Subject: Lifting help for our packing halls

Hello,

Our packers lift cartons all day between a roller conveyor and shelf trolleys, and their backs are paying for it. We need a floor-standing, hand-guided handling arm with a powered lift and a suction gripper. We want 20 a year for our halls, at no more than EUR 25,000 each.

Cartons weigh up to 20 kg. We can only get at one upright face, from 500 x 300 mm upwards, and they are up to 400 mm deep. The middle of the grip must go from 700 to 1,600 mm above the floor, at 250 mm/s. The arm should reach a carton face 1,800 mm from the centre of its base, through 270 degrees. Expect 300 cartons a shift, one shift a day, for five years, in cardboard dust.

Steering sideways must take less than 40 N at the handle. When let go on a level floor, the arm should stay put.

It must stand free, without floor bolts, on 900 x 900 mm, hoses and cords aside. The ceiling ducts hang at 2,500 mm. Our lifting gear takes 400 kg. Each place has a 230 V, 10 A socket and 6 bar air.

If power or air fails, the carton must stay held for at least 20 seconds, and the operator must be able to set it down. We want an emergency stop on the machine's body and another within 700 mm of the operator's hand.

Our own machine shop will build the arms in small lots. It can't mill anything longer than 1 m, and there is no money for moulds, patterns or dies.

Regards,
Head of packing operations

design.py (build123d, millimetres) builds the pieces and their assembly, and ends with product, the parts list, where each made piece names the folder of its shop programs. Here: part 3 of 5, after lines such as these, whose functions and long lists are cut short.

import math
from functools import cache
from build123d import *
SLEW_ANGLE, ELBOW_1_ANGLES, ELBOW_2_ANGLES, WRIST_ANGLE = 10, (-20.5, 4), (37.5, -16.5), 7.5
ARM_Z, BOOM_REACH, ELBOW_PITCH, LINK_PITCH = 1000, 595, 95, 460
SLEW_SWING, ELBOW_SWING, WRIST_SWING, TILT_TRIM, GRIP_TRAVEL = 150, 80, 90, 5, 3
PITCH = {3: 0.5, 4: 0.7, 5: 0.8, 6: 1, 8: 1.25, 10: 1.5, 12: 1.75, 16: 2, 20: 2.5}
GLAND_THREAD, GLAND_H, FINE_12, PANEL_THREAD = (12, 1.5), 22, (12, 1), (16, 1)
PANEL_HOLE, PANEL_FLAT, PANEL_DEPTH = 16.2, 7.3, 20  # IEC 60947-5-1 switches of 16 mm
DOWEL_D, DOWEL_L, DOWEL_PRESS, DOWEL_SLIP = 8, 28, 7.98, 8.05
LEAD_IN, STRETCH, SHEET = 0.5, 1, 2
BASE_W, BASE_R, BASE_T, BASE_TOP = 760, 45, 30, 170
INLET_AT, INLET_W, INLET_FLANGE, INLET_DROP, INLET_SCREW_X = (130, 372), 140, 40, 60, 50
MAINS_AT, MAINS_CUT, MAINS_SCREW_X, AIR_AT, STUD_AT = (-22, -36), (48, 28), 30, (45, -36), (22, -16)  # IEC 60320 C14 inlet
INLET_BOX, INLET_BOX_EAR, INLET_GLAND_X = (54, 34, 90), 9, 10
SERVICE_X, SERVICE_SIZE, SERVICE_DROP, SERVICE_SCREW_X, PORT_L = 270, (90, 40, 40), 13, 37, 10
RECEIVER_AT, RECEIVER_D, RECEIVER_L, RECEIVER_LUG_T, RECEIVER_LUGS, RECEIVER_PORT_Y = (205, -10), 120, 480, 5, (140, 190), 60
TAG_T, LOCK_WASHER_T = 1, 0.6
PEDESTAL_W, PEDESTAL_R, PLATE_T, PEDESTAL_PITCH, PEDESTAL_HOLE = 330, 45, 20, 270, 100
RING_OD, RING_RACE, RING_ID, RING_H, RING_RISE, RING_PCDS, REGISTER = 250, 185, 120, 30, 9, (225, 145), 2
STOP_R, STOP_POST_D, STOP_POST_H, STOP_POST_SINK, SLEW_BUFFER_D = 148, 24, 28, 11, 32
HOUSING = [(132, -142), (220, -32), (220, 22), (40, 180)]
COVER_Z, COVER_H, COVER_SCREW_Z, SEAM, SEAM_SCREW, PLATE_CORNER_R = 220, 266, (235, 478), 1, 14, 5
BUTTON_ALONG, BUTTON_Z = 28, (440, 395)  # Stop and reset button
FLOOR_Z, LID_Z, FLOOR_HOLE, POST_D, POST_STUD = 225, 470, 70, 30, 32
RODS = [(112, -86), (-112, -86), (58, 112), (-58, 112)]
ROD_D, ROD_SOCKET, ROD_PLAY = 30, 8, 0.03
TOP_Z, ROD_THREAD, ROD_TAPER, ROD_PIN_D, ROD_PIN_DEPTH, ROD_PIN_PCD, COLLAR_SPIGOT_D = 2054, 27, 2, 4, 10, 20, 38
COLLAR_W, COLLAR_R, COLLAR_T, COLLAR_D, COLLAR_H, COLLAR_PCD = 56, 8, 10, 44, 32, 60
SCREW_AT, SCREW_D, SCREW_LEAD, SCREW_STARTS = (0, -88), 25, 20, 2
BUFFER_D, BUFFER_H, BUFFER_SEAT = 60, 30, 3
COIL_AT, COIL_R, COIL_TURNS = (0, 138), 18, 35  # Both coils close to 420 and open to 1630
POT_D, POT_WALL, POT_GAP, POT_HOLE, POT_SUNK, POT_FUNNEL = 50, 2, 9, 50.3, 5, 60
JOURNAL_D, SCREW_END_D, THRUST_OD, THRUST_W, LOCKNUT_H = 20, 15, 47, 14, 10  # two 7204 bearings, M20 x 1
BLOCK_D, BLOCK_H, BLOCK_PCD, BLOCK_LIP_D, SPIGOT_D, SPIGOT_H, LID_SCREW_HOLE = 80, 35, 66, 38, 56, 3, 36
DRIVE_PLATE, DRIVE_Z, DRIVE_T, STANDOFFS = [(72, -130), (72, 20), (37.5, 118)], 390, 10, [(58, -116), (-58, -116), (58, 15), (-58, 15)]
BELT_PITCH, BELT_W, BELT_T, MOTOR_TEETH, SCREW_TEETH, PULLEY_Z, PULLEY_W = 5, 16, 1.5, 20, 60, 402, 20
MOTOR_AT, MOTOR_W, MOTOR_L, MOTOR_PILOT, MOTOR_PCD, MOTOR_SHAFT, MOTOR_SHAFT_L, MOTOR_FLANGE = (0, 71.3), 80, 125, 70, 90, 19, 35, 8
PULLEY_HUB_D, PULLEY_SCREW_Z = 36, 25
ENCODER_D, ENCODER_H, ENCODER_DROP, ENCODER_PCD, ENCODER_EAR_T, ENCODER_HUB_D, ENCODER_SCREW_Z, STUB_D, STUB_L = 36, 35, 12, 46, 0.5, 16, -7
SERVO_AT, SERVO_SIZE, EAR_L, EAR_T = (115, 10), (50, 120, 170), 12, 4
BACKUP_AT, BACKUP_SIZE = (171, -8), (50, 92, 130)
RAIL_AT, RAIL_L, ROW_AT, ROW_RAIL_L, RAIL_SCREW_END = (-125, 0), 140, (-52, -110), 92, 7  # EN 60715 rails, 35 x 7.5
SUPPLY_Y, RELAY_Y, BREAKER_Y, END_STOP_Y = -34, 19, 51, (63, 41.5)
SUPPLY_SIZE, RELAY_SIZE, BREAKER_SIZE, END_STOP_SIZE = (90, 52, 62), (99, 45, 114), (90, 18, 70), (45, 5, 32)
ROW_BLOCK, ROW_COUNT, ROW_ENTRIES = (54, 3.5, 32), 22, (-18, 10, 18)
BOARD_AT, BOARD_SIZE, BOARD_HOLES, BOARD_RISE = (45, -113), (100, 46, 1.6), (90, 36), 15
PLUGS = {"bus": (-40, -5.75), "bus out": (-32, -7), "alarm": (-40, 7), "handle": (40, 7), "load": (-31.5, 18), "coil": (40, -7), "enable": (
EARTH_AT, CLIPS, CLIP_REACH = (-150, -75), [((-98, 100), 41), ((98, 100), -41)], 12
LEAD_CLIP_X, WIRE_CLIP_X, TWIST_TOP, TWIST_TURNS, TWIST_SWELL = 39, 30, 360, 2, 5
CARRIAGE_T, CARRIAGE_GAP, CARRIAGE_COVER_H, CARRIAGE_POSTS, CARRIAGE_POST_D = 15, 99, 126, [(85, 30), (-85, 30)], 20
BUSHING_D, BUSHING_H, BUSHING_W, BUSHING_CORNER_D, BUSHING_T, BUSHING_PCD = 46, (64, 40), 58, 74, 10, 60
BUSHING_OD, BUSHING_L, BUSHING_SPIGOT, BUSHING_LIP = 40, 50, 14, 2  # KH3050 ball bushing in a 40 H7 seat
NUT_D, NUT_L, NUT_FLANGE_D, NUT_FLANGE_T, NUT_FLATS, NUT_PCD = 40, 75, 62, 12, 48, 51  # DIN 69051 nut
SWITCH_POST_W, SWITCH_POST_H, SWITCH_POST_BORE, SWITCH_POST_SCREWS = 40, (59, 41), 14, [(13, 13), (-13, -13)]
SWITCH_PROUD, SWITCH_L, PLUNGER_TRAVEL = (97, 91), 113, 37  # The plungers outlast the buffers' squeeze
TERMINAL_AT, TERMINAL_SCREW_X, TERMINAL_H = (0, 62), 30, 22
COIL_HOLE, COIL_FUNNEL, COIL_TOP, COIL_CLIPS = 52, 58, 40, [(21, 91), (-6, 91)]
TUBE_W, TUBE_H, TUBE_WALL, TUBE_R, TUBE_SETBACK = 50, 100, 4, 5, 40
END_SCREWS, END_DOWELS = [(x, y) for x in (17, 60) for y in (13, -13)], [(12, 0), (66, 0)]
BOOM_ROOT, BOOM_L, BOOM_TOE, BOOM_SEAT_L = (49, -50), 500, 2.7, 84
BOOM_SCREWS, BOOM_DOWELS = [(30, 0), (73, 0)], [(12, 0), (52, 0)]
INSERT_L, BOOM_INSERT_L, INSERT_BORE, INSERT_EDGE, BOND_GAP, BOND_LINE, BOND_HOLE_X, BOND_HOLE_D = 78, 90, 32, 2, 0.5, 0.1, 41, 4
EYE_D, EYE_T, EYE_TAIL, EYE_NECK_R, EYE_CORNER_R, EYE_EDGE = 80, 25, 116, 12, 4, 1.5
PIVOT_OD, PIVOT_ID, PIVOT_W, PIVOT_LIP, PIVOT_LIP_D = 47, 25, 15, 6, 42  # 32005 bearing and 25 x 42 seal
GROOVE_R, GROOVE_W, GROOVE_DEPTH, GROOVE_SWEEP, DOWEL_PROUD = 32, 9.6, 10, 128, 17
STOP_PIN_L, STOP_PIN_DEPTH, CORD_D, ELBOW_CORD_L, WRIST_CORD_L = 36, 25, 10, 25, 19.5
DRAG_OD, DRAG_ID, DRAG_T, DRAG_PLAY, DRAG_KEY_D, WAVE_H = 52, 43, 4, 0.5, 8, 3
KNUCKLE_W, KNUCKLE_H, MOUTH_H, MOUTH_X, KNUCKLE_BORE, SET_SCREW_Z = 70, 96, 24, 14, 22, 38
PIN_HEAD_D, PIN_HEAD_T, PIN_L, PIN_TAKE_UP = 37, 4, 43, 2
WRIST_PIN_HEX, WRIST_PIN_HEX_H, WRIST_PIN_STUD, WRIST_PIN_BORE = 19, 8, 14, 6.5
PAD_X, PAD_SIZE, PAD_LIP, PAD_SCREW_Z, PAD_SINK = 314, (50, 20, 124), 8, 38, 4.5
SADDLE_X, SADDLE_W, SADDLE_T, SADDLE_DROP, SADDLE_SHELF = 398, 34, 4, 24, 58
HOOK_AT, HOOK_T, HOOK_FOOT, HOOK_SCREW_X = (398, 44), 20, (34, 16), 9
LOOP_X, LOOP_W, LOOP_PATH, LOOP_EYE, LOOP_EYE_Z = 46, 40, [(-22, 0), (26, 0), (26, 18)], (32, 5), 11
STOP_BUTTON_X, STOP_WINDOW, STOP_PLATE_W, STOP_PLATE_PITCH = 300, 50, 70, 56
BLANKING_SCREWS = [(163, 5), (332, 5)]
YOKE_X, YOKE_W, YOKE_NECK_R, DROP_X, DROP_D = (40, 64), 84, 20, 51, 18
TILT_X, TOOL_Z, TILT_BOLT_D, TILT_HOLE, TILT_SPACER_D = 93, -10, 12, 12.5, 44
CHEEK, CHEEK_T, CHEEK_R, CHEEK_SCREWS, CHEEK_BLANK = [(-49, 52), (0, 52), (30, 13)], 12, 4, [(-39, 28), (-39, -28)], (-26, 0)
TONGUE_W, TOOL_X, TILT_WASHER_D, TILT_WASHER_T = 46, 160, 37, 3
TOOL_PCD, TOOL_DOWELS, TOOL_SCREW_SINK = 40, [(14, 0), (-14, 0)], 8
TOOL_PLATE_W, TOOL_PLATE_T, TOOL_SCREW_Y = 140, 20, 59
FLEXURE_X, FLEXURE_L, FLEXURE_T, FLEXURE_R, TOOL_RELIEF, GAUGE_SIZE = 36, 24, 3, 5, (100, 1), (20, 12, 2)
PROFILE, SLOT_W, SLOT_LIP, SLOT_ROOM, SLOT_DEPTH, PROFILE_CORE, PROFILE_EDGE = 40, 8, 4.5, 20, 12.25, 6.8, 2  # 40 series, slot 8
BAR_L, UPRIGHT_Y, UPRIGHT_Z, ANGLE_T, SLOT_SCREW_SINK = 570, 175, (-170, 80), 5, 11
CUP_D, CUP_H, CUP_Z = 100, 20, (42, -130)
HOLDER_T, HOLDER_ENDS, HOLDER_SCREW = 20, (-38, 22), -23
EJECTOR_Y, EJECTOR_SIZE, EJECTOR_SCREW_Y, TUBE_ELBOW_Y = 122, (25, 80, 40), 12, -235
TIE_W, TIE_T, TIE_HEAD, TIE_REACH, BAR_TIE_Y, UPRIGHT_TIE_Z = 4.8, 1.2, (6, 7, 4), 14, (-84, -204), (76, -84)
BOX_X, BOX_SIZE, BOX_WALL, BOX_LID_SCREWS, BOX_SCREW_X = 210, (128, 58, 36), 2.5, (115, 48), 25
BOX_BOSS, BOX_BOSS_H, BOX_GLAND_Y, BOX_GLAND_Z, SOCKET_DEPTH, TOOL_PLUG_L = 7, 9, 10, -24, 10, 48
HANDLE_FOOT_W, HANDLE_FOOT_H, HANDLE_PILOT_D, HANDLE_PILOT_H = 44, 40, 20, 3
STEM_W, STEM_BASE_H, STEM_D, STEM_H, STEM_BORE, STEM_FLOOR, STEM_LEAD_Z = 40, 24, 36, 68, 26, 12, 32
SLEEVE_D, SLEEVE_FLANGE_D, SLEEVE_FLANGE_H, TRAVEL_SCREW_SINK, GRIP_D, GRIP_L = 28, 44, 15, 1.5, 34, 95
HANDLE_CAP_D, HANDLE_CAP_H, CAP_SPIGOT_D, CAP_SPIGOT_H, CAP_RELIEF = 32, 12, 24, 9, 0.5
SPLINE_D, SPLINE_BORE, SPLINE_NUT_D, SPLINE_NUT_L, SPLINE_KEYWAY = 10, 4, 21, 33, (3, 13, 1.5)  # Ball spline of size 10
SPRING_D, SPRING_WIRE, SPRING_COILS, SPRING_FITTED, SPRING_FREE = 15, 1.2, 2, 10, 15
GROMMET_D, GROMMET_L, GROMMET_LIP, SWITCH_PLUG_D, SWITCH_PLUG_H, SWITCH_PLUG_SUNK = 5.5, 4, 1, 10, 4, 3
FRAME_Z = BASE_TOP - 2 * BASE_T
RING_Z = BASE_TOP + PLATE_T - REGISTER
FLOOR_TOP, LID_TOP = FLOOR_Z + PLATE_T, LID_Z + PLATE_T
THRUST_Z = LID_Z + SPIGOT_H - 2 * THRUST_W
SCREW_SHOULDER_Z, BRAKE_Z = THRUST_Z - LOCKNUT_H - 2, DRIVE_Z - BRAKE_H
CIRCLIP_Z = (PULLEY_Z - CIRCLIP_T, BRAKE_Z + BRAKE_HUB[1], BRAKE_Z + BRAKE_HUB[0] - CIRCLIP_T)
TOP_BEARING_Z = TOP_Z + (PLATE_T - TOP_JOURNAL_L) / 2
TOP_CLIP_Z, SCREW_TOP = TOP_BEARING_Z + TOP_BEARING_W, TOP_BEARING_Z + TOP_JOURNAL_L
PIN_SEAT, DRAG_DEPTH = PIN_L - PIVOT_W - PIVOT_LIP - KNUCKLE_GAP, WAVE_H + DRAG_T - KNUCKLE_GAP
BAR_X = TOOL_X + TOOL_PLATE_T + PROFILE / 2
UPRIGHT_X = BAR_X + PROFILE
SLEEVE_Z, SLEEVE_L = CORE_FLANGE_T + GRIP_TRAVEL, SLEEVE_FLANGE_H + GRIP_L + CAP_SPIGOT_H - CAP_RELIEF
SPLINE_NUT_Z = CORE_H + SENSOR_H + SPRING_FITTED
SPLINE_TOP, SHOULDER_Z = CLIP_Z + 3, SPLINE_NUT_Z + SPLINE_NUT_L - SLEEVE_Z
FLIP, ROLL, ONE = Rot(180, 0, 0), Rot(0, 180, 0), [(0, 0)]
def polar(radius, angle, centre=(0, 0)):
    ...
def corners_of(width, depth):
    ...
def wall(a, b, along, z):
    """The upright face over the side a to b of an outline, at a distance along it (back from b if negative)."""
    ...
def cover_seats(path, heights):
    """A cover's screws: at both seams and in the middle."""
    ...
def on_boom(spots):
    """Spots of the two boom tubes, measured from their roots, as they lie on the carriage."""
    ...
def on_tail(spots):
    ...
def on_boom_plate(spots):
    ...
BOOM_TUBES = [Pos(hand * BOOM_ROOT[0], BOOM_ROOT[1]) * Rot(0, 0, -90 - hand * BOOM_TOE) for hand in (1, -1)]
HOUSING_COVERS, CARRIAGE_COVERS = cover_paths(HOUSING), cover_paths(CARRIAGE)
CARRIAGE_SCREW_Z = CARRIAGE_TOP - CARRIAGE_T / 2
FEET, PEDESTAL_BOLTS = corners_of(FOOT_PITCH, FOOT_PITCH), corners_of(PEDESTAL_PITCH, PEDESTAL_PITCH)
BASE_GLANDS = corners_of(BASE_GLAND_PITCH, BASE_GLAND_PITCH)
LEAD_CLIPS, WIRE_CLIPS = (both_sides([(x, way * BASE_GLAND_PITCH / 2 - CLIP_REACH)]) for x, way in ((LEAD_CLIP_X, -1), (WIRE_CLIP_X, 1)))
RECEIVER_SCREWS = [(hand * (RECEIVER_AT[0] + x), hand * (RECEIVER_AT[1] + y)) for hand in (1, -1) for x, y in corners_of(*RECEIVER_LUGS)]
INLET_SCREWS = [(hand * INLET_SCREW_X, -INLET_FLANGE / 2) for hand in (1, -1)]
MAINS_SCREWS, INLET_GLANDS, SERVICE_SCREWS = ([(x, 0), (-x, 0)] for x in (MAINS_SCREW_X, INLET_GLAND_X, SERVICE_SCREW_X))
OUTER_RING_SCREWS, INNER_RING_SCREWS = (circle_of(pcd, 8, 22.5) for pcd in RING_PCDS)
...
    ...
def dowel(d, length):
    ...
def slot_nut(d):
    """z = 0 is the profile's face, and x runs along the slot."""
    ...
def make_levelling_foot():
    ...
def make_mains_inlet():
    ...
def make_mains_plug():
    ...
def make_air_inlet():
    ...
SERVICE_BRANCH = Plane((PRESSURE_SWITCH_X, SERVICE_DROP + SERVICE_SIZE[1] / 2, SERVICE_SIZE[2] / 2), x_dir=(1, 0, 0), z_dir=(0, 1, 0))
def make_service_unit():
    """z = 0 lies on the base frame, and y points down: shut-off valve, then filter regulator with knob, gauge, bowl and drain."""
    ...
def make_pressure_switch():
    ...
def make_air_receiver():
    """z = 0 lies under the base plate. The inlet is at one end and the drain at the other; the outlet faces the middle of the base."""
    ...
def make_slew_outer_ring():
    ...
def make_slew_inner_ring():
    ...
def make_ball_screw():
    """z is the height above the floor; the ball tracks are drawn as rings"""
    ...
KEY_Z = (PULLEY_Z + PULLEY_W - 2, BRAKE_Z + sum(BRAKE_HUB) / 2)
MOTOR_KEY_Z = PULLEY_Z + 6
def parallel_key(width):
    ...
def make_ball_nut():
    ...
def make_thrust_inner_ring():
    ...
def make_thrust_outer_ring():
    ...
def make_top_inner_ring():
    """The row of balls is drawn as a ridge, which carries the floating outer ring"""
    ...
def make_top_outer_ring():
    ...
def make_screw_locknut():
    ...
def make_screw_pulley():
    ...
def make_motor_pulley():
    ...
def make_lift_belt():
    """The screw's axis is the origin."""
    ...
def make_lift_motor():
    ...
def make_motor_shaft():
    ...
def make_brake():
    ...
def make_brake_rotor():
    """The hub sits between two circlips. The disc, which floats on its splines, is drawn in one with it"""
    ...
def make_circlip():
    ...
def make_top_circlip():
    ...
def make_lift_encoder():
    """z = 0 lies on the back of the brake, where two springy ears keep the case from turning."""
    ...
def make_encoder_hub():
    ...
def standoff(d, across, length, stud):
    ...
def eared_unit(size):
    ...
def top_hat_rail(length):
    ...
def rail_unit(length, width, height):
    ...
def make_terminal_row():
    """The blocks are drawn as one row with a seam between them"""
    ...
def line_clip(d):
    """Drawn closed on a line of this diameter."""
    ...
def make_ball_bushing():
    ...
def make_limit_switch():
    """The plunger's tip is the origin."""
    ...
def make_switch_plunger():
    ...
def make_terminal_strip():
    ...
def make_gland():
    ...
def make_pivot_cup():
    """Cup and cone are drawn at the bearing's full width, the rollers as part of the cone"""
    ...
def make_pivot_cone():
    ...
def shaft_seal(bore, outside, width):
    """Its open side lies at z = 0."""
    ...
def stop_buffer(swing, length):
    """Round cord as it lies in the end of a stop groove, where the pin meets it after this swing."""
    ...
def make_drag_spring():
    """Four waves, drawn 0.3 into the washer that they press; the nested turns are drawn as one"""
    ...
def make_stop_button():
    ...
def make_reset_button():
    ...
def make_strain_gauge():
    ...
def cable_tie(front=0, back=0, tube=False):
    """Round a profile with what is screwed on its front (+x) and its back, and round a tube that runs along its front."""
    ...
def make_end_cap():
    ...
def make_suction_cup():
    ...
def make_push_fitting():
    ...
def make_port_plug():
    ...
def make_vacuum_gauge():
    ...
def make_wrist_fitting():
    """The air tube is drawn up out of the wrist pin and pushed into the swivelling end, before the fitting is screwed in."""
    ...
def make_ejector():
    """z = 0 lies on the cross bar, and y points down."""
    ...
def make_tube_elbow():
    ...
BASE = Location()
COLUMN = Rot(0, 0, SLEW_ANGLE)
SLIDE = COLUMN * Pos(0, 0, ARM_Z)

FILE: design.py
ELBOW_1 = SLIDE * Pos(0, -BOOM_REACH) * Rot(0, 0, ELBOW_1_ANGLES[0] - 90)
LINK_2 = ELBOW_1 * Pos(ELBOW_PITCH, 0) * Rot(0, 0, ELBOW_1_ANGLES[1])
ELBOW_2 = LINK_2 * Pos(LINK_PITCH, 0) * Rot(0, 0, ELBOW_2_ANGLES[0])
LINK_3 = ELBOW_2 * Pos(ELBOW_PITCH, 0) * Rot(0, 0, ELBOW_2_ANGLES[1])
WRIST = LINK_3 * Pos(LINK_PITCH, 0) * Rot(0, 0, WRIST_ANGLE)

SCREW, MOTOR = COLUMN * Pos(*SCREW_AT), COLUMN * Pos(*MOTOR_AT)
INLET = Pos(*INLET_AT, FRAME_Z)
MAINS, AIR, STUD = (INLET * Pos(x, 0, z) * Rot(-90, 0, 0) for x, z in (MAINS_AT, AIR_AT, STUD_AT))
INLET_BOX_BACK = MAINS * Pos(0, 0, -SHEET - INLET_BOX[2]) * FLIP
SERVICE = Pos(SERVICE_X, 0) * side(BASE_W / 2, FRAME_Z + BASE_T / 2).location
PRESSURE_SWITCH = SERVICE * SERVICE_BRANCH.location
RECEIVERS = [Rot(0, 0, turn) * Pos(*RECEIVER_AT, BASE_TOP - BASE_T) for turn in (0, 180)]
RAIL, ROW = COLUMN * Pos(*RAIL_AT, FLOOR_TOP), COLUMN * Pos(*ROW_AT, FLOOR_TOP) * Rot(0, 0, 90)
HOUSING_BUTTONS = [COLUMN * wall(*HOUSING[1:3], BUTTON_ALONG, z).location for z in BUTTON_Z]
CARRIAGE_FACES = [SLIDE * turn * Pos(0, 0, CARRIAGE_GAP / 2) for turn in (BASE, ROLL)]
SWITCHES = [face * Pos(0, 0, CARRIAGE_T + height + proud) for face, height, proud in zip(CARRIAGE_FACES, SWITCH_POST_H, SWITCH_PROUD)]
FAR_END, BEDDED = Pos(LINK_PITCH, 0) * Rot(0, 0, 180), Pos(0, 0, BOND_LINE - BOND_GAP)
TAILS = [SLIDE * Pos(0, -BOOM_REACH) * Rot(0, 0, 90), LINK_2, LINK_2 * FAR_END, LINK_3, LINK_3 * FAR_END]
EYES = [tail * turn * Pos(0, 0, TUBE_H / 2) for tail in TAILS for turn in (BASE, FLIP)]
SADDLE = LINK_2 * Pos(SADDLE_X, 0, TUBE_H / 2 + EYE_T)
PAD = LINK_2 * side(-TUBE_W / 2).location * Pos(PAD_X, 0)
CHEEKS = [WRIST * side(way * YOKE_W / 2, TOOL_Z).location * Pos(TILT_X, 0) for way in (-1, 1)]
STOP_PLATE = LINK_3 * side(TUBE_W / 2).location * Pos(STOP_BUTTON_X, 0)
TOOL = WRIST * end(TOOL_X, z=TOOL_Z).location
BAR = WRIST * Pos(BAR_X, 0, TOOL_Z)
BAR_BACK = BAR * end(-PROFILE / 2, -1).location
UPRIGHTS = [WRIST * Pos(UPRIGHT_X, way * UPRIGHT_Y) for way in (-1, 1)]
ANGLES = [upright * Pos(-PROFILE / 2, 0, TOOL_Z) * turn * Pos(0, PROFILE / 2) for upright in UPRIGHTS for turn in (BASE, FLIP)]
ANGLE_SLOTS = [angle * Plane(origin, x_dir=along, z_dir=out).location for origin, along, out in
               (((0, PROFILE / 2, 0), (0, 1, 0), (1, 0, 0)), ((PROFILE / 2, 0, 0), (0, 0, 1), (0, 1, 0))) for angle in ANGLES]
HOLDERS = [upright * Plane((PROFILE / 2, 0, z), x_dir=(0, 0, way), z_dir=(1, 0, 0)).location for upright in UPRIGHTS for z, way in zip(CUP_Z, (-1, 1))]
END_PORT, SIDE_PORT = end(HOLDER_ENDS[1], z=HOLDER_T / 2).location, side(PROFILE / 2, HOLDER_T / 2).location
BAR_TIES = [BAR * Plane((0, y, 0), x_dir=(-1, 0, 0), z_dir=(0, -1, 0)).location for y in BAR_TIE_Y]
UPRIGHT_TIES = [UPRIGHTS[1] * Pos(0, 0, z) for z in UPRIGHT_TIE_Z]
GAUGES = [TOOL * side(-TONGUE_W / 2, (TOOL_PLATE_T - TOOL_RELIEF[1]) / 2).location * Pos(*spot) for spot in FLEXURES]
BOX = WRIST * Pos(BOX_X, 0, TOOL_Z - PROFILE / 2) * Rot(0, 0, 90)
BOX_SLOTS = [BOX * Pos(x, BOX_X - BAR_X) * FLIP for x in (BOX_SCREW_X, -BOX_SCREW_X)]
BOX_BOARD = BOX * FLIP * Pos(0, 0, BOX_WALL + BOX_BOSS_H)
BOX_GLANDS = [BOX * end(way * BOX_SIZE[0] / 2, way, BOX_GLAND_Z).location * Pos(y, 0) for way in (-1, 1) for y in (BOX_GLAND_Y, -BOX_GLAND_Y)]
STEM = UPRIGHTS[1] * Pos(0, 0, UPRIGHT_Z[1] + HANDLE_FOOT_H)
CORE = STEM * Pos(0, 0, STEM_H)
SLEEVE = CORE * Pos(0, 0, SLEEVE_Z)
HANDLE_TOP = SLEEVE * Pos(0, 0, SLEEVE_FLANGE_H + GRIP_L + HANDLE_CAP_H)
SPRING_Z = (SPLINE_NUT_Z - SPRING_FITTED, SPLINE_NUT_Z + SPLINE_NUT_L)
HOUSING_SEATS = [COLUMN * face.location for path in HOUSING_COVERS for face in cover_seats(path, COVER_SCREW_Z)]
CARRIAGE_SEATS = [SLIDE * face.location for path in CARRIAGE_COVERS for face in cover_seats(path, (-CARRIAGE_SCREW_Z, CARRIAGE_SCREW_Z))]


def spread(frame, spots, z=0, turn=BASE):
    return [frame * Pos(x, y, z) * turn for x, y in spots]


def eye_spots(boom, link):
    return [on_boom_plate(boom)] * 2 + [on_tail(link)] * 8


def plate_screw_places():
    """Four to a plate; two each also hold the saddle and the strap loop."""
    return [eye * Pos(*spot, EYE_T + {4: SADDLE_T, 7: SHEET}.get(k, 0) * (spot in on_tail(END_SCREWS[:2])))
            for k, (eye, spots) in enumerate(zip(EYES, eye_spots(BOOM_SCREWS, END_SCREWS))) for spot in spots]


def point(frame, *at):
    return [round(v, 3) for v in (frame * Pos(*at)).position]


def toward(frame, *way):
    return [round(v, 6) for v in (frame * Pos(*way)).position - frame.position]


def copies(name, first, last=None):
    return [f"{name}-{k}" for k in (range(first, last + 1) if last else range(1, first + 1))]


def lead(d, finish, *points):
    return {"d": d, "finish": finish, "through": [p for part in points for p in part]}


def run(radius, *legs):
    """A line's way through corners, each rounded to radius. A leg is a body, its frame and the corners that it carries."""
    corners = [(body, Vector(point(frame, *at))) for body, frame, *ats in legs for at in ats]
    way = lambda a, b: (b[1] - a[1]).normalized()
    marks = [(*corners[0], way(*corners[:2]))]
    for a, b, c in zip(corners, corners[1:], corners[2:]):
        reach = max(radius * math.tan(math.radians(way(a, b).get_angle(way(b, c))) / 2), 4 if a[0] == b[0] else 12)
        marks += [(a[0], b[1] - way(a, b) * reach, way(a, b)), (b[0], b[1] + way(b, c) * reach, way(b, c))]
    marks.append((*corners[-1], way(*corners[-2:])))
    marks = [m for m, n in zip(marks, marks[1:]) if (m[1] - n[1]).length > 1] + marks[-1:]
    return [[body, [round(v, 2) for v in at], [round(v, 4) for v in heading]] for body, at, heading in marks]


def coil(start, more):
    """A coiled line from the housing floor up into the carriage: it starts at an angle, and ends so many degrees further round."""
    low, climb = FLOOR_TOP + 5, (ARM_Z + COIL_TOP - FLOOR_TOP - 5) / (360 * COIL_TURNS + 90)
    marks = [(start + turned_by, low + climb * turned_by) for turned_by in range(60, 360 * COIL_TURNS + more, 60)]
    return [["column" if z < LID_Z else "carriage", point(COLUMN, *polar(COIL_R, angle, COIL_AT), z), toward(COLUMN, *polar(1, angle + 90), math.degrees(climb) / COIL_R)] for angle, z in marks]


def curve(spot, frame, bodies, steps):
    """A line's way along spot(0 to 1), its first half carried by one body and the rest by the other."""
    return [[bodies[2 * k >= steps], point(frame, *spot(k / steps)), toward(frame, *(spot((k + 0.1) / steps) - spot((k - 0.1) / steps)).normalized())] for k in range(steps + 1)]


def twist(gland):
    """A line's loose turns round the slew axis, from its upper gland in the base up toward the drive plate."""
    def spot(share):
        angle, low = math.degrees(math.atan2(gland[1], gland[0])) + (360 * TWIST_TURNS + SLEW_ANGLE) * math.sin(math.pi * share / 2) ** 2, BASE_TOP + GLAND_H
        return Vector(*polar(math.hypot(*gland) + TWIST_SWELL * math.sin(math.pi * share) ** 2, angle), low + (TWIST_TOP - low) * share)

    return curve(spot, BASE, ("base", "column"), 10 * TWIST_TURNS)[1:-1]


def slack_turn(start):
    """A core's loose turn between the grommet in the spline's shaft and the plug of the enabling switch, which takes up the handle's stroke."""
    def spot(share):
        low, high = SPLINE_TOP + GROMMET_LIP, SLEEVE_Z + SLEEVE_FLANGE_H + GRIP_L + HANDLE_CAP_H - PANEL_DEPTH - SWITCH_PLUG_H
        ease = math.sin(math.pi * share / 2) ** 2
        return Vector(*polar(0.7 + 2.3 * ease + 2 * math.sin(math.pi * share) ** 2, start + 360 * ease), low + (high - low) * share)

    return curve(spot, CORE, ("gripper", "sleeve"), 8)


def through_elbows(z):
    """Corners on the axes of both elbows."""
    return ("elbow 1 block", ELBOW_1, (0, 0, z)), ("link 2", LINK_2, (0, 0, z)), ("elbow 2 block", ELBOW_2, (0, 0, z)), ("link 3", LINK_3, (0, 0, z))


def through_boom(tube, z):
    return "carriage", SLIDE * BOOM_TUBES[tube], (-20, 0, z), (BOOM_L + 2, 0, z)


def plug(name):
    """Where a socket of the first board lies in the housing."""
    return tuple(a + b for a, b in zip(BOARD_AT, PLUGS[name]))


def to_row(block, entry, z):
    """From the height z down into a block of the terminal row, counted from the left."""
    x, y = ROW_AT[0] + (block - (ROW_COUNT + 1) / 2) * ROW_BLOCK[1], ROW_AT[1] + ROW_ENTRIES[entry]
    return (x, y, z), (x, y, FLOOR_TOP + ROW_BLOCK[2])


def in_box(x, y, rise=0):
    """A spot in the board box at the height of its glands, measured from the second board."""
    return x, y, rise - BOX_GLAND_Z - BOX_WALL - BOX_BOSS_H


def box_plug(name, gland_y, rise=0):
    """From a gland of the board box up into a socket of the second board."""
    return "gripper", BOX_BOARD, in_box(BOX_SIZE[0] / 2 - 6, gland_y, rise), (*PLUGS[name], BOARD_SIZE[2] + 1)


def from_stem(y, rise):
    """One of the three leads that run side by side from the hole in the handle stem to the board box."""
    x, z = UPRIGHT_X + 30 + rise, TOOL_Z - PROFILE / 2 + BOX_GLAND_Z + rise
    return (("gripper", STEM, (32 + rise, y, STEM_LEAD_Z + rise), (30 + rise, y, -19), (30 + rise, y - 46, -29)),
            ("gripper", WRIST, (x, UPRIGHT_Y + y - 46, z), (BOX_X + BOX_GLAND_Y + y, 110, z)))


def put(what, frame=None, way=(0, 0, 1), travel=60):
    what = [what] if isinstance(what, str) else what
    return {"put": what} if frame is None else {"put": what, "from": toward(frame, *way), "travel": travel}


def group(name, steps, frame, way=(0, 0, 1), travel=60):
    return [{"group": name, "steps": steps}, put("@" + name, frame, way, travel)]


BELOW = (0, 0, -1)


def plate_name(k):
    return f"Boom plate-{k + 1}" if k < 2 else f"Link plate-{k - 1}"


def buffers_of(k):
    """The buffers in plate k: the one that its pin meets as it turns left, seen from the plate's outer face, and the other."""
    return copies("Elbow buffer", 2 * k + 1, 2 * k + 2) if k < 8 else copies("Wrist buffer", 2 * k - 15, 2 * k - 14)


def in_plates(*plates):
    """What is pressed or bonded into these pivot plates."""
    return [copy for k in plates for copy in (f"Pivot cup-{k + 1}", f"Outer seal-{k + 1}", f"Inner seal-{k + 1}", *buffers_of(k))]


def plate_steps(k):
    """Pivot plate k takes its dowels, bearing, seals and buffers on the press, and then goes onto its tube."""
    dowels = copies("Plate dowel", 4 * k + 1, 4 * k + 4) if k < 2 else copies("Plate dowel", 2 * k + 5, 2 * k + 6)
    bench = [put(plate_name(k)), put([f"Pivot cup-{k + 1}", f"Pivot cone-{k + 1}"], EYES[k]), put(f"Outer seal-{k + 1}", EYES[k]), put([*dowels, f"Inner seal-{k + 1}", *buffers_of(k)], EYES[k], BELOW)]
    saddle = group("hook", [put("Hook saddle-1"), put("Lead hook-1", SADDLE), put(copies("Hook screw", 2), SADDLE, BELOW)], SADDLE) if k == 4 else []
    loop = [put("Strap loop-1", EYES[k])] if k == 7 else []
    return [*group(f"plate {k + 1}", bench, EYES[k]), *saddle, *loop, put(copies("Plate screw", 4 * k + 1, 4 * k + 4), EYES[k])]


def pivot_steps(k):
    """The pin through plate k."""
    n = k + 1 - (k > 8)
    return [put("Wrist pin-1", EYES[k], travel=80)] if k == 8 else [put(f"Pivot pin-{n}", EYES[k]), put(f"Pivot screw-{n}", EYES[k], travel=80)]


def elbow_steps(n, frame):
    """Elbow n: its block between the plates of the link before it, then the next link round it."""
    k, tube, link = 4 * n - 4, ("Middle tube-1", "Outer tube-1")[n - 1], (LINK_2, LINK_3)[n - 1]
    block = [put(f"Elbow block-{n}"), put(copies("Stop pin", k + 1, k + 2), frame), put(copies("Stop pin", k + 3, k + 4), frame, BELOW),
             *[put(copies(name, 2 * n - 1, 2 * n), frame, BELOW) for name in ("Drag spring", "Drag washer")]]
    body = [put(tube), put(f"Link insert-{2 * n + 1}", link, (-1, 0, 0), 100), put(f"Link insert-{2 * n + 2}", link, (1, 0, 0), 100), *plate_steps(k + 3), *plate_steps(k + 5)]
    return [*group(f"elbow {n}", block, frame), *plate_steps(k), *pivot_steps(k + 1), *pivot_steps(k),
            *group(f"link {n + 1}", body, link, BELOW, 160), *plate_steps(k + 2), *pivot_steps(k + 3), *pivot_steps(k + 2),
            put(copies("Pin lock screw", 2 * n - 1, 2 * n), frame, (0, -1, 0))]


def cover_steps(name, screw, seats, frame, front, fittings=()):
    rear = group("rear cover", [put(f"{name} rear cover-1"), *fittings], frame, (0, 1, 0), 400) if fittings else [put(f"{name} rear cover-1", frame, (0, 1, 0), 400)]
    return [put(f"{name} front cover-1", frame, front, 300), *rear, *[put([f"{screw}-{k + 1}", f"{screw}-{k + 4}"], seats[k]) for k in (0, 1, 2, 6, 7, 8)]]


def made(folder, material, finish, **more):
    return {"folder": folder, "material": material, "finish": finish, **more}


def bought(name, finish=None, grams=None, **more):
    return {"bought": name, **({"finish": finish} if finish else {}), **({"grams": grams} if grams else {}), **more}


def threads(male, thread, z0, z1, spots=ONE):
    d, pitch = thread if isinstance(thread, tuple) else (thread, PITCH[thread])
    return [{"male": male, "d": d, "pitch": pitch, "from": [x, y, z0], "to": [x, y, z1]} for x, y in spots]


def hinge(name, on, moves, frame, swing=None, drawn=0, axis=(0, 0, 1), **more):
    return {"name": name, "type": "hinge", "on": on, "moves": moves, "at": point(frame, 0, 0, 0), "axis": toward(frame, *axis),
            **({"range": [-swing - drawn, swing - drawn]} if swing else {}), **more}


def stop(joint, at, *between):
    return {"joint": joint, "at": at, "between": list(between)}


def pivot_stops(joint, swing, drawn, k, pins, hand=1):
    """Each end of a pivot's swing is taken by its upper and its lower pin together, in plates k and k + 1. hand is -1 where the plates are what moves."""
    return [stop(joint, way * swing - drawn, f"Stop pin-{pin}", buffers_of(k + lower)[(way * hand < 0) != lower]) for way in (1, -1) for lower, pin in enumerate(pins)]


if __name__ == "__main__":
    foot_bush, levelling_foot, stop_post, slew_buffer = make_foot_bush(), make_levelling_foot(), make_stop_post(), sleeve(SLEW_BUFFER_D, STOP_POST_D - STRETCH, STOP_POST_H)
    washer_6, washer_12, earth_tag, lock_washer = sleeve(12, 6.4, 1.6), sleeve(24, 13, 2.5), sleeve(10, 5.3, TAG_T), sleeve(10, 5.3, LOCK_WASHER_T)
    housing_post, guide_rod, rod_collar, lift_buffer = make_housing_post(), make_guide_rod(), make_rod_collar(), sleeve(BUFFER_D, ROD_D - STRETCH, BUFFER_H)
    thrust_inner, thrust_outer = make_thrust_inner_ring(), make_thrust_outer_ring()
    drive_standoff, board_standoff = standoff(6, 13, LID_Z - DRIVE_Z - DRIVE_T, 10), standoff(3, 5.5, BOARD_RISE, 6)
    io_board, lead_clip, wire_clip, gland, end_stop = make_io_board(), line_clip(6), line_clip(3), make_gland(), rail_unit(*END_STOP_SIZE)
    air_receiver, circlip, strain_gauge = make_air_receiver(), make_circlip(), make_strain_gauge()
    carriage_post, ball_bushing, upper_housing, lower_housing = make_carriage_post(), make_ball_bushing(), make_upper_bushing_housing(), make_lower_bushing_housing()
    limit_switch, switch_plunger, stop_button, panel_nut = make_limit_switch(), make_switch_plunger(), make_stop_button(), sleeve(20, PANEL_THREAD[0], 3)
    boom_tube, link_insert, boom_insert = make_boom_tube(), make_link_insert(), make_boom_insert()
    boom_plate, link_plate, elbow_block = make_boom_plate(), make_link_plate(), make_elbow_block()
    pivot_pin, pivot_cup, pivot_cone, drag_washer, drag_spring = make_pivot_pin(), make_pivot_cup(), make_pivot_cone(), make_drag_washer(), make_drag_spring()
    outer_seal, inner_seal = shaft_seal(PIN_HEAD_D, PIVOT_OD, PIN_HEAD_T), shaft_seal(PIVOT_ID, PIVOT_LIP_D, PIVOT_LIP - 1)
    elbow_buffer, wrist_buffer, tilt_washer = stop_buffer(ELBOW_SWING, ELBOW_CORD_L), stop_buffer(WRIST_SWING, WRIST_CORD_L), sleeve(TILT_WASHER_D, 13, TILT_WASHER_T)
    wrist_cheek, tilt_spacer, upright, frame_angle, end_cap = make_wrist_cheek(), make_tilt_spacer(), make_upright(), make_frame_angle(), make_end_cap()
    cup_holder, suction_cup, push_fitting, handle_spring = make_cup_holder(), make_suction_cup(), make_push_fitting(), make_handle_spring()
    pin_places = [eye * Pos(0, 0, PIVOT_LIP + PIVOT_W) for eye in EYES]
    wrist_pin_place = pin_places.pop(8)
    collars = [COLUMN * Pos(0, 0, LID_TOP), COLUMN * Pos(0, 0, TOP_Z) * ROLL]
    stop_pin_z = KNUCKLE_H / 2 - STOP_PIN_DEPTH
    drags = [place for elbow in (ELBOW_1, ELBOW_2) for place in spread(elbow * FLIP, ELBOW_PIVOTS, KNUCKLE_H / 2 - DRAG_DEPTH)]

    assembly = Compound(children=[
        Pos(0, 0, FRAME_Z) * make_base_frame(),  # Base frame-1
        Pos(0, 0, BASE_TOP - BASE_T) * make_base_plate(),  # Base plate-1
        *[place * foot_bush for place in spread(BASE, FEET, FRAME_Z)],  # Foot bush
        *[place * levelling_foot for place in spread(BASE, FEET)],  # Levelling foot
        *[place * nut(20, 30, 18) for place in spread(BASE, FEET, FRAME_Z - 18)],  # Foot nut

        INLET * make_inlet_bracket(),  # Inlet bracket-1
        *[place * cap_screw(6, 12) for place in spread(INLET, INLET_SCREWS, -SHEET, FLIP)],  # Bracket screw
        MAINS * make_mains_inlet(),  # Mains inlet-1
        MAINS * Pos(8, 0, 3) * make_mains_plug(),  # Mains plug-1
        MAINS * Pos(0, 0, -SHEET) * make_inlet_box(),  # Inlet box-1
        *[place * pan_screw(2.9, 13) for place in spread(MAINS, MAINS_SCREWS, 3)],  # Inlet screw
        *[place * gland for place in spread(INLET_BOX_BACK, INLET_GLANDS)],  # Inlet gland
        *[place * nut(GLAND_THREAD[0], 15, 3) for place in spread(INLET_BOX_BACK, INLET_GLANDS, -BOX_WALL, FLIP)],  # Inlet gland nut
        AIR * make_air_inlet(),  # Air inlet-1
        AIR * Pos(0, 0, -SHEET - 6) * nut(12, 18, 6),  # Air inlet nut-1
        SERVICE * make_service_unit(),  # Filter regulator-1
        *[place * cap_screw(5, 50) for place in spread(SERVICE, SERVICE_SCREWS, SERVICE_SIZE[2])],  # Regulator screw
        PRESSURE_SWITCH * make_pressure_switch(),  # Pressure switch-1
        *[place * air_receiver for place in RECEIVERS],  # Air receiver
        *[place * cap_screw(6, 16) for place in spread(BASE, RECEIVER_SCREWS, BASE_TOP - BASE_T - RECEIVER_LUG_T, FLIP)],  # Receiver screw
        STUD * button_screw(5, 10),  # Earth stud-1
        STUD * Pos(0, 0, -SHEET) * FLIP * earth_tag,  # Earth tag-1
        STUD * Pos(0, 0, -SHEET - TAG_T) * FLIP * lock_washer,  # Earth washer-1
        STUD * Pos(0, 0, -SHEET - TAG_T - LOCK_WASHER_T) * FLIP * nut(5, 8, 4.7),  # Earth nut-1
        *[place * gland for z, turn in ((BASE_TOP - BASE_T, FLIP), (BASE_TOP, BASE)) for place in spread(BASE, BASE_GLANDS, z, turn)],  # Base gland
        Pos(0, 0, BASE_TOP) * make_pedestal(),  # Pedestal-1
        *[place * washer_12 for place in spread(BASE, PEDESTAL_BOLTS, BASE_TOP + PLATE_T)],  # Pedestal washer
        *[place * hexagon_bolt(12, 45) for place in spread(BASE, PEDESTAL_BOLTS, BASE_TOP + PLATE_T + 2.5)],  # Pedestal bolt
        Pos(0, -STOP_R, BASE_TOP + PLATE_T) * stop_post,  # Stop post-1
        Pos(0, -STOP_R, BASE_TOP + PLATE_T + STOP_POST_H - STOP_POST_SINK) * cap_screw(10, 35),  # Stop screw-1
        Pos(0, 0, RING_Z) * make_slew_outer_ring(),  # Slew outer ring-1
        *[place * cap_screw(10, 35) for place in spread(BASE, OUTER_RING_SCREWS, RING_Z + RING_H - 11)],  # Outer ring screw

        COLUMN * Pos(0, 0, RING_Z) * make_slew_inner_ring(),  # Slew inner ring-1
        COLUMN * Pos(0, 0, FLOOR_Z) * make_housing_floor(),  # Housing floor-1
        *[place * cap_screw(10, 35) for place in spread(COLUMN, INNER_RING_SCREWS, FLOOR_TOP)],  # Inner ring screw
        *[place * stop_post for place in spread(COLUMN, SLEW_BUFFERS, FLOOR_Z, FLIP)],  # Stop post
        *[place * cap_screw(10, 35) for place in spread(COLUMN, SLEW_BUFFERS, FLOOR_Z - STOP_POST_H + STOP_POST_SINK, FLIP)],  # Stop screw
        *[place * slew_buffer for place in spread(COLUMN, SLEW_BUFFERS, FLOOR_Z, FLIP)],  # Slew buffer
        *[place * housing_post for place in spread(COLUMN, RODS, FLOOR_TOP)],  # Housing post
        *[place * countersunk_screw(12, 40) for place in spread(COLUMN, RODS, FLOOR_Z, FLIP)],  # Post screw
        COLUMN * Pos(*SERVO_AT, FLOOR_TOP) * eared_unit(SERVO_SIZE),  # Servo drive-1
        COLUMN * Pos(*BACKUP_AT, FLOOR_TOP) * eared_unit(BACKUP_SIZE),  # Backup supply-1
        *[COLUMN * Pos(*at, FLOOR_TOP) * Rot(0, 0, angle) * lead_clip for at, angle in CLIPS],  # Lead clip
        *[place * cap_screw(5, 12) for place in spread(COLUMN, EAR_SCREWS + [at for at, _ in CLIPS], FLOOR_TOP + EAR_T)],  # Unit screw
        RAIL * top_hat_rail(RAIL_L),  # Mounting rail-1
        ROW * top_hat_rail(ROW_RAIL_L),  # Terminal rail-1
        *[place * button_screw(5, 10) for place in spread(COLUMN, RAIL_SCREWS, FLOOR_TOP + 1)],  # Rail screw
        RAIL * Pos(0, SUPPLY_Y) * rail_unit(*SUPPLY_SIZE),  # Power supply-1
        RAIL * Pos(0, RELAY_Y) * rail_unit(*RELAY_SIZE),  # Safety relay-1
        RAIL * Pos(0, BREAKER_Y) * rail_unit(*BREAKER_SIZE),  # Circuit breaker-1
        ROW * make_terminal_row(),  # Terminal row-1
        *[rail * Pos(0, way * y) * end_stop for rail, y in zip((RAIL, ROW), END_STOP_Y) for way in (1, -1)],  # Rail end stop
        COLUMN * Pos(*EARTH_AT, FLOOR_TOP) * earth_tag,  # Earth tag-2
        COLUMN * Pos(*EARTH_AT, FLOOR_TOP + TAG_T) * lock_washer,  # Earth washer-2
        COLUMN * Pos(*EARTH_AT, FLOOR_TOP + TAG_T + LOCK_WASHER_T) * button_screw(5, 10),  # Earth screw-1
        *[place * board_standoff for place in spread(COLUMN, BOARD_POSTS, FLOOR_TOP)],  # Board standoff
        COLUMN * Pos(*BOARD_AT, FLOOR_TOP + BOARD_RISE) * io_board,  # IO board-1
        *[place * pan_screw(3, 6) for place in spread(COLUMN, BOARD_POSTS, FLOOR_TOP + BOARD_RISE + BOARD_SIZE[2])],  # Board screw
        COLUMN * Pos(0, 0, LID_Z) * make_housing_lid(),  # Housing lid-1
        COLUMN * Pos(*COIL_AT, FLOOR_TOP + POT_GAP) * make_coil_pot(),  # Coil pot-1
        COLUMN * side(COIL_AT[1] + POT_D / 2 - POT_WALL + 8, COVER_SCREW_Z[1]).location * set_screw(5, 8),  # Pot set screw-1
        COLUMN * Pos(0, 0, COVER_Z) * make_housing_front_cover(),  # Housing front cover-1
        COLUMN * Pos(0, 0, COVER_Z) * make_housing_rear_cover(),  # Housing rear cover-1
        *[place * button_screw(5, 10) for place in HOUSING_SEATS],  # Housing cover screw
        *[place * guide_rod for place in spread(COLUMN, RODS, LID_TOP - ROD_SOCKET)],  # Guide rod
        *[place * rod_collar for face in collars for place in spread(face, RODS, 0, Rot(0, 0, 45))],  # Rod collar
        *[place * cap_screw(6, 20) for face in collars for place in spread(face, COLLAR_SCREWS, COLLAR_T)],  # Collar screw
        SCREW * Pos(0, 0, LID_TOP - BUFFER_SEAT) * lift_buffer,  # Lift buffer-1
        *[place * lift_buffer for place in spread(COLUMN, RODS[:2], TOP_Z - COLLAR_H - BUFFER_H)],  # Lift buffer
        COLUMN * Pos(0, 0, TOP_Z) * make_top_plate(),  # Top plate-1
        *[place * cap_screw(12, 35) for place in spread(COLUMN, RODS, TOP_Z + PLATE_T)],  # Rod screw
        SCREW * Pos(0, 0, TOP_BEARING_Z) * make_top_outer_ring(),  # Top bearing outer ring-1
        SCREW * Pos(0, 0, TOP_BEARING_Z) * make_top_inner_ring(),  # Top bearing inner ring-1
        SCREW * Pos(0, 0, TOP_CLIP_Z) * make_top_circlip(),  # Top circlip-1
        SCREW * Pos(0, 0, TOP_Z + PLATE_T) * make_bearing_cap(),  # Bearing cap-1
        *[place * button_screw(4, 10) for place in spread(COLUMN, CAP_SCREWS, TOP_Z + PLATE_T + SHEET)],  # Cap screw

        SCREW * make_ball_screw(),  # Ball screw-1
        *[SCREW * Pos(0, 0, THRUST_Z + k * THRUST_W) * thrust_inner for k in (1, 0)],  # Thrust bearing inner ring
        *[SCREW * Pos(0, 0, THRUST_Z + k * THRUST_W) * thrust_outer for k in (1, 0)],  # Thrust bearing outer ring
        SCREW * Pos(0, 0, THRUST_Z - LOCKNUT_H) * make_screw_locknut(),  # Screw locknut-1
        SCREW * Pos(0, 0, LID_Z - BLOCK_H) * make_bearing_block(),  # Bearing block-1
        *[place * cap_screw(6, 45) for place in spread(COLUMN, BLOCK_SCREWS, LID_Z - BLOCK_H, FLIP)],  # Block screw
        *[SCREW * Pos(SCREW_END_D / 2 - 3, 0, z) * parallel_key(5) for z in KEY_Z],  # Screw key
        SCREW * Pos(0, 0, PULLEY_Z) * make_screw_pulley(),  # Screw pulley-1
        *[SCREW * Pos(0, 0, z) * circlip for z in CIRCLIP_Z],  # Screw circlip
        SCREW * end(SCREW_END_D / 2 + 2 + 8, z=PULLEY_Z + PULLEY_SCREW_Z).location * set_screw(5, 8),  # Pulley set screw-1
        *[place * drive_standoff for place in spread(COLUMN, STANDOFFS, LID_Z, FLIP)],  # Drive standoff
        COLUMN * Pos(0, 0, DRIVE_Z) * make_drive_plate(),  # Drive plate-1
        *[place * cap_screw(6, 20) for place in spread(COLUMN, STANDOFFS, DRIVE_Z, FLIP)],  # Drive plate screw
        *[place * lead_clip for place in spread(COLUMN, LEAD_CLIPS, DRIVE_Z, ROLL)],  # Lead clip
        *[place * wire_clip for place in spread(COLUMN, WIRE_CLIPS, DRIVE_Z, ROLL)],  # Wire clip
        *[place * cap_screw(5, 12) for place in spread(COLUMN, LEAD_CLIPS + WIRE_CLIPS, DRIVE_Z - EAR_T, ROLL)],  # Unit screw
        MOTOR * Pos(0, 0, DRIVE_Z) * make_lift_motor(),  # Lift motor-1
        MOTOR * Pos(0, 0, DRIVE_Z) * make_motor_shaft(),  # Motor shaft-1
        MOTOR * Pos(MOTOR_SHAFT / 2 - 3.5, 0, MOTOR_KEY_Z) * parallel_key(6),  # Motor key-1
        MOTOR * Pos(0, 0, PULLEY_Z) * make_motor_pulley(),  # Motor pulley-1
        MOTOR * end(-MOTOR_SHAFT / 2 - 8, -1, PULLEY_Z - 4).location * set_screw(5, 8),  # Pulley set screw-2
        *[place * washer_6 for place in spread(COLUMN, MOTOR_SCREWS, DRIVE_Z + DRIVE_T)],  # Motor washer
        *[place * cap_screw(6, 30) for place in spread(COLUMN, MOTOR_SCREWS, DRIVE_Z - MOTOR_FLANGE, FLIP)],  # Motor bolt
        *[place * nut(6, 10, 5.2, 1.8) for place in spread(COLUMN, MOTOR_SCREWS, DRIVE_Z + DRIVE_T + 1.6)],  # Motor nut
        SCREW * Pos(0, 0, PULLEY_Z + (PULLEY_W - BELT_W) / 2) * make_lift_belt(),  # Lift belt-1
        SCREW * Pos(0, 0, BRAKE_Z) * make_brake(),  # Brake-1
        SCREW * Pos(0, 0, BRAKE_Z) * make_brake_rotor(),  # Brake rotor-1
        *[place * cap_screw(4, 50) for place in spread(COLUMN, BRAKE_SCREWS, BRAKE_Z, FLIP)],  # Brake screw
        SCREW * Pos(0, 0, BRAKE_Z) * make_lift_encoder(),  # Lift encoder-1
        SCREW * Pos(0, 0, BRAKE_Z) * make_encoder_hub(),  # Encoder hub-1
        SCREW * side(-ENCODER_HUB_D / 2, BRAKE_Z + ENCODER_SCREW_Z).location * set_screw(3, 4),  # Encoder set screw-1
        *[place * cap_screw(3, 6) for place in spread(SCREW, ENCODER_SCREWS, BRAKE_Z - ENCODER_EAR_T, FLIP)],  # Encoder screw

        CARRIAGE_FACES[0] * make_carriage_top_plate(),  # Carriage top plate-1
        CARRIAGE_FACES[1] * make_carriage_bottom_plate(),  # Carriage bottom plate-1
        *[place * dowel(DOWEL_D, DOWEL_L) for face in CARRIAGE_FACES for place in spread(face, on_boom(END_DOWELS), -DOWEL_PROUD)],  # Carriage dowel
        *[place * carriage_post for place in spread(SLIDE, CARRIAGE_POSTS, -CARRIAGE_GAP / 2)],  # Carriage post
        *[place * button_screw(8, 35) for face in CARRIAGE_FACES for place in spread(face, on_boom(END_SCREWS) + CARRIAGE_POSTS, CARRIAGE_T)],  # Carriage screw
        *[place * upper_housing for place in spread(CARRIAGE_FACES[0], RODS, CARRIAGE_T)],  # Upper bushing housing
        *[place * lower_housing for place in spread(CARRIAGE_FACES[1], RODS, CARRIAGE_T)],  # Lower bushing housing
        *[place * ball_bushing for face, height in zip(CARRIAGE_FACES, BUSHING_H) for place in spread(face, RODS, CARRIAGE_T + height - BUSHING_LIP - BUSHING_L)],  # Ball bushing
        *[place * cap_screw(6, 20) for face in CARRIAGE_FACES for place in spread(face, BUSHING_SCREWS, CARRIAGE_T + BUSHING_T)],  # Bushing screw
        CARRIAGE_FACES[1] * Pos(*SCREW_AT, CARRIAGE_T) * make_ball_nut(),  # Ball nut-1
        *[place * cap_screw(6, 25) for place in spread(CARRIAGE_FACES[1], NUT_SCREWS, CARRIAGE_T + NUT_FLANGE_T)],  # Nut screw
        CARRIAGE_FACES[0] * Pos(0, 0, CARRIAGE_T) * make_switch_post(),  # Switch post-1
        CARRIAGE_FACES[1] * Pos(0, 0, CARRIAGE_T) * make_lower_switch_post(),  # Lower switch post-1
        *[place * cap_screw(6, 25) for face in CARRIAGE_FACES for place in spread(face, SWITCH_POST_SCREWS, 0, FLIP)],  # Switch post screw
        *[place * limit_switch for place in SWITCHES],  # Limit switch
        *[place * switch_plunger for place in SWITCHES],  # Switch plunger
        *[face * Pos(0, 0, CARRIAGE_T + height) * nut(12, 18, 6) for face, height in zip(CARRIAGE_FACES, SWITCH_POST_H)],  # Switch nut
        SLIDE * Pos(*TERMINAL_AT, -CARRIAGE_GAP / 2) * make_terminal_strip(),  # Terminal strip-1
        *[place * cap_screw(5, 12) for place in spread(SLIDE, TERMINAL_SCREWS, EAR_T - CARRIAGE_GAP / 2)],  # Terminal screw
        *[place * lead_clip for place in spread(SLIDE, COIL_CLIPS, CARRIAGE_GAP / 2, FLIP * Rot(0, 0, 90))],  # Lead clip
        *[place * cap_screw(5, 12) for place in spread(SLIDE, COIL_CLIPS, CARRIAGE_GAP / 2 - EAR_T, FLIP)],  # Unit screw
        SLIDE * Pos(0, 0, -CARRIAGE_COVER_H / 2) * make_carriage_front_cover(),  # Carriage front cover-1
        SLIDE * Pos(0, 0, -CARRIAGE_COVER_H / 2) * make_carriage_rear_cover(),  # Carriage rear cover-1
        *[place * button_screw(5, 10) for place in CARRIAGE_SEATS],  # Carriage cover screw

        *[SLIDE * tube * boom_tube for tube in BOOM_TUBES],  # Boom tube
        *[SLIDE * tube * Pos(BOOM_L, 0) * Rot(0, 0, 180) * BEDDED * boom_insert for tube in BOOM_TUBES],  # Boom insert
        LINK_2 * Pos(TUBE_SETBACK, 0) * make_middle_tube(),  # Middle tube-1
        LINK_3 * Pos(TUBE_SETBACK, 0) * make_outer_tube(),  # Outer tube-1
        *[place * BEDDED * link_insert for place in [SLIDE * tube for tube in BOOM_TUBES] + [tail * Pos(TUBE_SETBACK, 0) for tail in TAILS[1:]]],  # Link insert
        *[eye * boom_plate for eye in EYES[:2]],  # Boom plate
        *[eye * link_plate for eye in EYES[2:]],  # Link plate
        *[place * dowel(DOWEL_D, DOWEL_L) for eye, spots in zip(EYES, eye_spots(BOOM_DOWELS, END_DOWELS)) for place in spread(eye, spots, -DOWEL_PROUD)],  # Plate dowel
        *[place * button_screw(8, 45) for place in plate_screw_places()],  # Plate screw
        *[elbow * elbow_block for elbow in (ELBOW_1, ELBOW_2)],  # Elbow block
        *[place * dowel(DOWEL_D, STOP_PIN_L) for elbow in (ELBOW_1, ELBOW_2) for turn in (BASE, FLIP) for place in spread(elbow * turn, ELBOW_STOP_PINS, stop_pin_z)],  # Stop pin
        *[WRIST * turn * Pos(GROOVE_R, 0, stop_pin_z) * dowel(DOWEL_D, STOP_PIN_L) for turn in (BASE, FLIP)],  # Stop pin
        *[eye * Pos(0, 0, CORD_D / 2) * turn * elbow_buffer for eye in EYES[:8] for turn in (BASE, FLIP)],  # Elbow buffer
        *[eye * Pos(0, 0, CORD_D / 2) * turn * wrist_buffer for eye in EYES[8:] for turn in (BASE, FLIP)],  # Wrist buffer
        *[place * drag_spring for place in drags],  # Drag spring
        *[place * Pos(0, 0, WAVE_H) * drag_washer for place in drags],  # Drag washer
        WRIST * FLIP * Pos(0, 0, KNUCKLE_H / 2 - DRAG_DEPTH) * drag_spring,  # Wrist drag spring-1
        WRIST * FLIP * Pos(0, 0, KNUCKLE_H / 2 - DRAG_DEPTH + WAVE_H) * drag_washer,  # Drag washer-5
        *[eye * Pos(0, 0, PIVOT_LIP) * pivot_cup for eye in EYES],  # Pivot cup
        *[eye * Pos(0, 0, PIVOT_LIP) * pivot_cone for eye in EYES],  # Pivot cone
        *[eye * Pos(0, 0, PIVOT_LIP + PIVOT_W) * outer_seal for eye in EYES],  # Outer seal
        *[eye * Pos(0, 0, PIVOT_LIP) * FLIP * inner_seal for eye in EYES],  # Inner seal
        *[place * pivot_pin for place in pin_places],  # Pivot pin
        *[place * Pos(0, 0, PIN_HEAD_T) * countersunk_screw(8, 60) for place in pin_places],  # Pivot screw
        *[elbow * side(-PIVOT_ID / 2 - 25, SET_SCREW_Z).location * Pos(x, 0) * set_screw(6, 25) for elbow in (ELBOW_1, ELBOW_2) for x in (0, ELBOW_PITCH)],  # Pin lock screw
        WRIST * side(PIVOT_ID / 2 + 25, SET_SCREW_Z).location * set_screw(6, 25),  # Pin lock screw-5
        PAD * make_fold_pad(),  # Fold pad-1
        *[PAD * Pos(0, z, PAD_SIZE[1] - PAD_SINK) * cap_screw(4, 20) for z in (PAD_SCREW_Z, -PAD_SCREW_Z)],  # Pad screw
        SADDLE * make_hook_saddle(),  # Hook saddle-1
        SADDLE * Pos(0, HOOK_AT[1] + HOOK_T / 2, SADDLE_T) * Rot(90, 0, 0) * make_lead_hook(),  # Lead hook-1
        *[place * button_screw(5, 12) for place in spread(SADDLE, HOOK_SCREWS, 0, FLIP)],  # Hook screw
        EYES[7] * Pos(LOOP_X, 0, EYE_T) * make_strap_loop(),  # Strap loop-1
        STOP_PLATE * make_stop_plate(),  # Stop plate-1
        *[place * button_screw(4, 8) for place in spread(STOP_PLATE, STOP_PLATE_SCREWS, SHEET)],  # Stop plate screw
        *[place * stop_button for place in (STOP_PLATE * Pos(0, 0, SHEET), HOUSING_BUTTONS[0])],  # Emergency stop button
        HOUSING_BUTTONS[1] * make_reset_button(),  # Reset button-1
        *[place * FLIP * panel_nut for place in (STOP_PLATE, *[button * Pos(0, 0, -SHEET) for button in HOUSING_BUTTONS])],  # Panel nut
        *[place * button_screw(4, 6) for place in spread(LINK_3 * side(-TUBE_W / 2).location, BLANKING_SCREWS)],  # Blanking screw

        WRIST * make_wrist_block(),  # Wrist block-1
        wrist_pin_place * make_wrist_pin(),  # Wrist pin-1

        wrist_pin_place * Pos(0, 0, PIN_HEAD_T + WRIST_PIN_HEX_H) * Rot(0, 0, 180 + WRIST_ANGLE) * make_wrist_fitting(),  # Wrist air fitting-1
        *[cheek * wrist_cheek for cheek in CHEEKS],  # Wrist cheek
        *[place * countersunk_screw(8, 25) for cheek in CHEEKS for place in spread(cheek, CHEEK_SCREWS, CHEEK_T)],  # Cheek screw
        *[cheek * Pos(*CHEEK_BLANK, CHEEK_T) * button_screw(4, 6) for cheek in CHEEKS],  # Cheek blanking screw
        *[cheek * FLIP * tilt_spacer for cheek in CHEEKS],  # Tilt spacer
        *[cheek * Pos(0, 0, CHEEK_T) * tilt_washer for cheek in CHEEKS],  # Tilt washer
        CHEEKS[0] * Pos(0, 0, CHEEK_T + TILT_WASHER_T) * hexagon_bolt(TILT_BOLT_D, 130, 94),  # Tilt bolt-1
        CHEEKS[1] * Pos(0, 0, CHEEK_T + TILT_WASHER_T) * nut(TILT_BOLT_D, 18, 10.8, 3.6),  # Tilt nut-1

        WRIST * Pos(TILT_X, 0, TOOL_Z) * make_tilt_tongue(),  # Tilt tongue-1
        TOOL * make_tool_plate(),  # Tool plate-1
        *[place * strain_gauge for place in GAUGES],  # Strain gauge
        *[place * dowel(DOWEL_D, DOWEL_L) for place in spread(TOOL, TOOL_DOWELS, -DOWEL_PROUD)],  # Tool dowel
        *[place * cap_screw(6, 30) for place in spread(TOOL, TOOL_SCREWS, TOOL_PLATE_T - TOOL_SCREW_SINK)],  # Tool plate screw
        BAR * Pos(0, -BAR_L / 2) * Rot(-90, 0, 0) * make_cross_bar(),  # Cross bar-1
        *[BAR * side(way * BAR_L / 2).location * end_cap for way in (-1, 1)],  # End cap
        UPRIGHTS[0] * Pos(0, 0, UPRIGHT_Z[1]) * end_cap,  # Upright cap-1
        *[BAR_BACK * Pos(y, 0, TOOL_PLATE_T - SLOT_SCREW_SINK) * cap_screw(8, 20) for y in (TOOL_SCREW_Y, -TOOL_SCREW_Y)],  # Bar screw
        *[BAR_BACK * Pos(y, 0) * slot_nut(8) for y in (TOOL_SCREW_Y, -TOOL_SCREW_Y)],  # Bar nut
        UPRIGHTS[0] * Pos(0, 0, UPRIGHT_Z[1]) * FLIP * upright,  # Upright-1
        UPRIGHTS[1] * Pos(0, 0, UPRIGHT_Z[0]) * upright,  # Upright-2
        *[place * frame_angle for place in ANGLES],  # Frame angle
        *[place * slot_nut(8) for place in ANGLE_SLOTS],  # Angle nut
        *[place * Pos(0, 0, ANGLE_T) * button_screw(8, 16) for place in ANGLE_SLOTS],  # Angle screw
        *[place * cup_holder for place in HOLDERS],  # Cup holder
        *[place * Pos(HOLDER_SCREW, 0) * slot_nut(8) for place in HOLDERS],  # Holder nut
        *[place * Pos(HOLDER_SCREW, 0, HOLDER_T - SLOT_SCREW_SINK) * cap_screw(8, 20) for place in HOLDERS],  # Holder screw
        *[place * Pos(0, 0, HOLDER_T) * suction_cup for place in HOLDERS],  # Suction cup
        *[place * push_fitting for place in [holder * END_PORT for holder in HOLDERS] + [holder * SIDE_PORT for holder in HOLDERS[1::2]]],  # Push fitting
        HOLDERS[0] * SIDE_PORT * make_port_plug(),  # Port plug-1
        HOLDERS[2] * SIDE_PORT * make_vacuum_gauge(),  # Vacuum gauge-1
        BAR_BACK * Pos(EJECTOR_Y, 0) * make_ejector(),  # Vacuum ejector-1
        *[BAR_BACK * Pos(EJECTOR_Y + y, 0, EJECTOR_SIZE[0]) * cap_screw(5, 35) for y in (EJECTOR_SCREW_Y, -EJECTOR_SCREW_Y)],  # Ejector screw
        BAR_BACK * Pos(TUBE_ELBOW_Y, 0) * make_tube_elbow(),  # Tube elbow-1
        BAR_BACK * Pos(TUBE_ELBOW_Y - 17, 0, 6) * cap_screw(5, 16),  # Tube elbow screw-1
        *[BAR_BACK * Pos(y, 0) * slot_nut(5) for y in (EJECTOR_Y + EJECTOR_SCREW_Y, EJECTOR_Y - EJECTOR_SCREW_Y, TUBE_ELBOW_Y - 17)],  # Small slot nut
        *[place * slot_nut(5) for place in BOX_SLOTS],  # Small slot nut
        BAR_TIES[0] * cable_tie(),  # Bar tie-1
        BAR_TIES[1] * cable_tie(back=ANGLE_T, tube=True),  # Angle tie-1
        UPRIGHT_TIES[0] * cable_tie(front=HOLDER_T),  # Holder tie-1
        UPRIGHT_TIES[1] * cable_tie(tube=True),  # Upright tie-1
        BOX * make_board_box(),  # Board box-1
        *[place * Pos(0, 0, BOX_WALL) * cap_screw(5, 12) for place in BOX_SLOTS],  # Box screw
        BOX_BOARD * io_board,  # IO board-2
        *[place * pan_screw(2.9, 9.5) for place in spread(BOX_BOARD, corners_of(*BOARD_HOLES), BOARD_SIZE[2])],  # Tapping screw
        BOX * Pos(0, 0, -BOX_SIZE[2] - SHEET) * make_box_lid(),  # Box lid-1
        *[place * pan_screw(2.9, 9.5) for place in spread(BOX, corners_of(*BOX_LID_SCREWS), -BOX_SIZE[2] - SHEET, FLIP)],  # Tapping screw
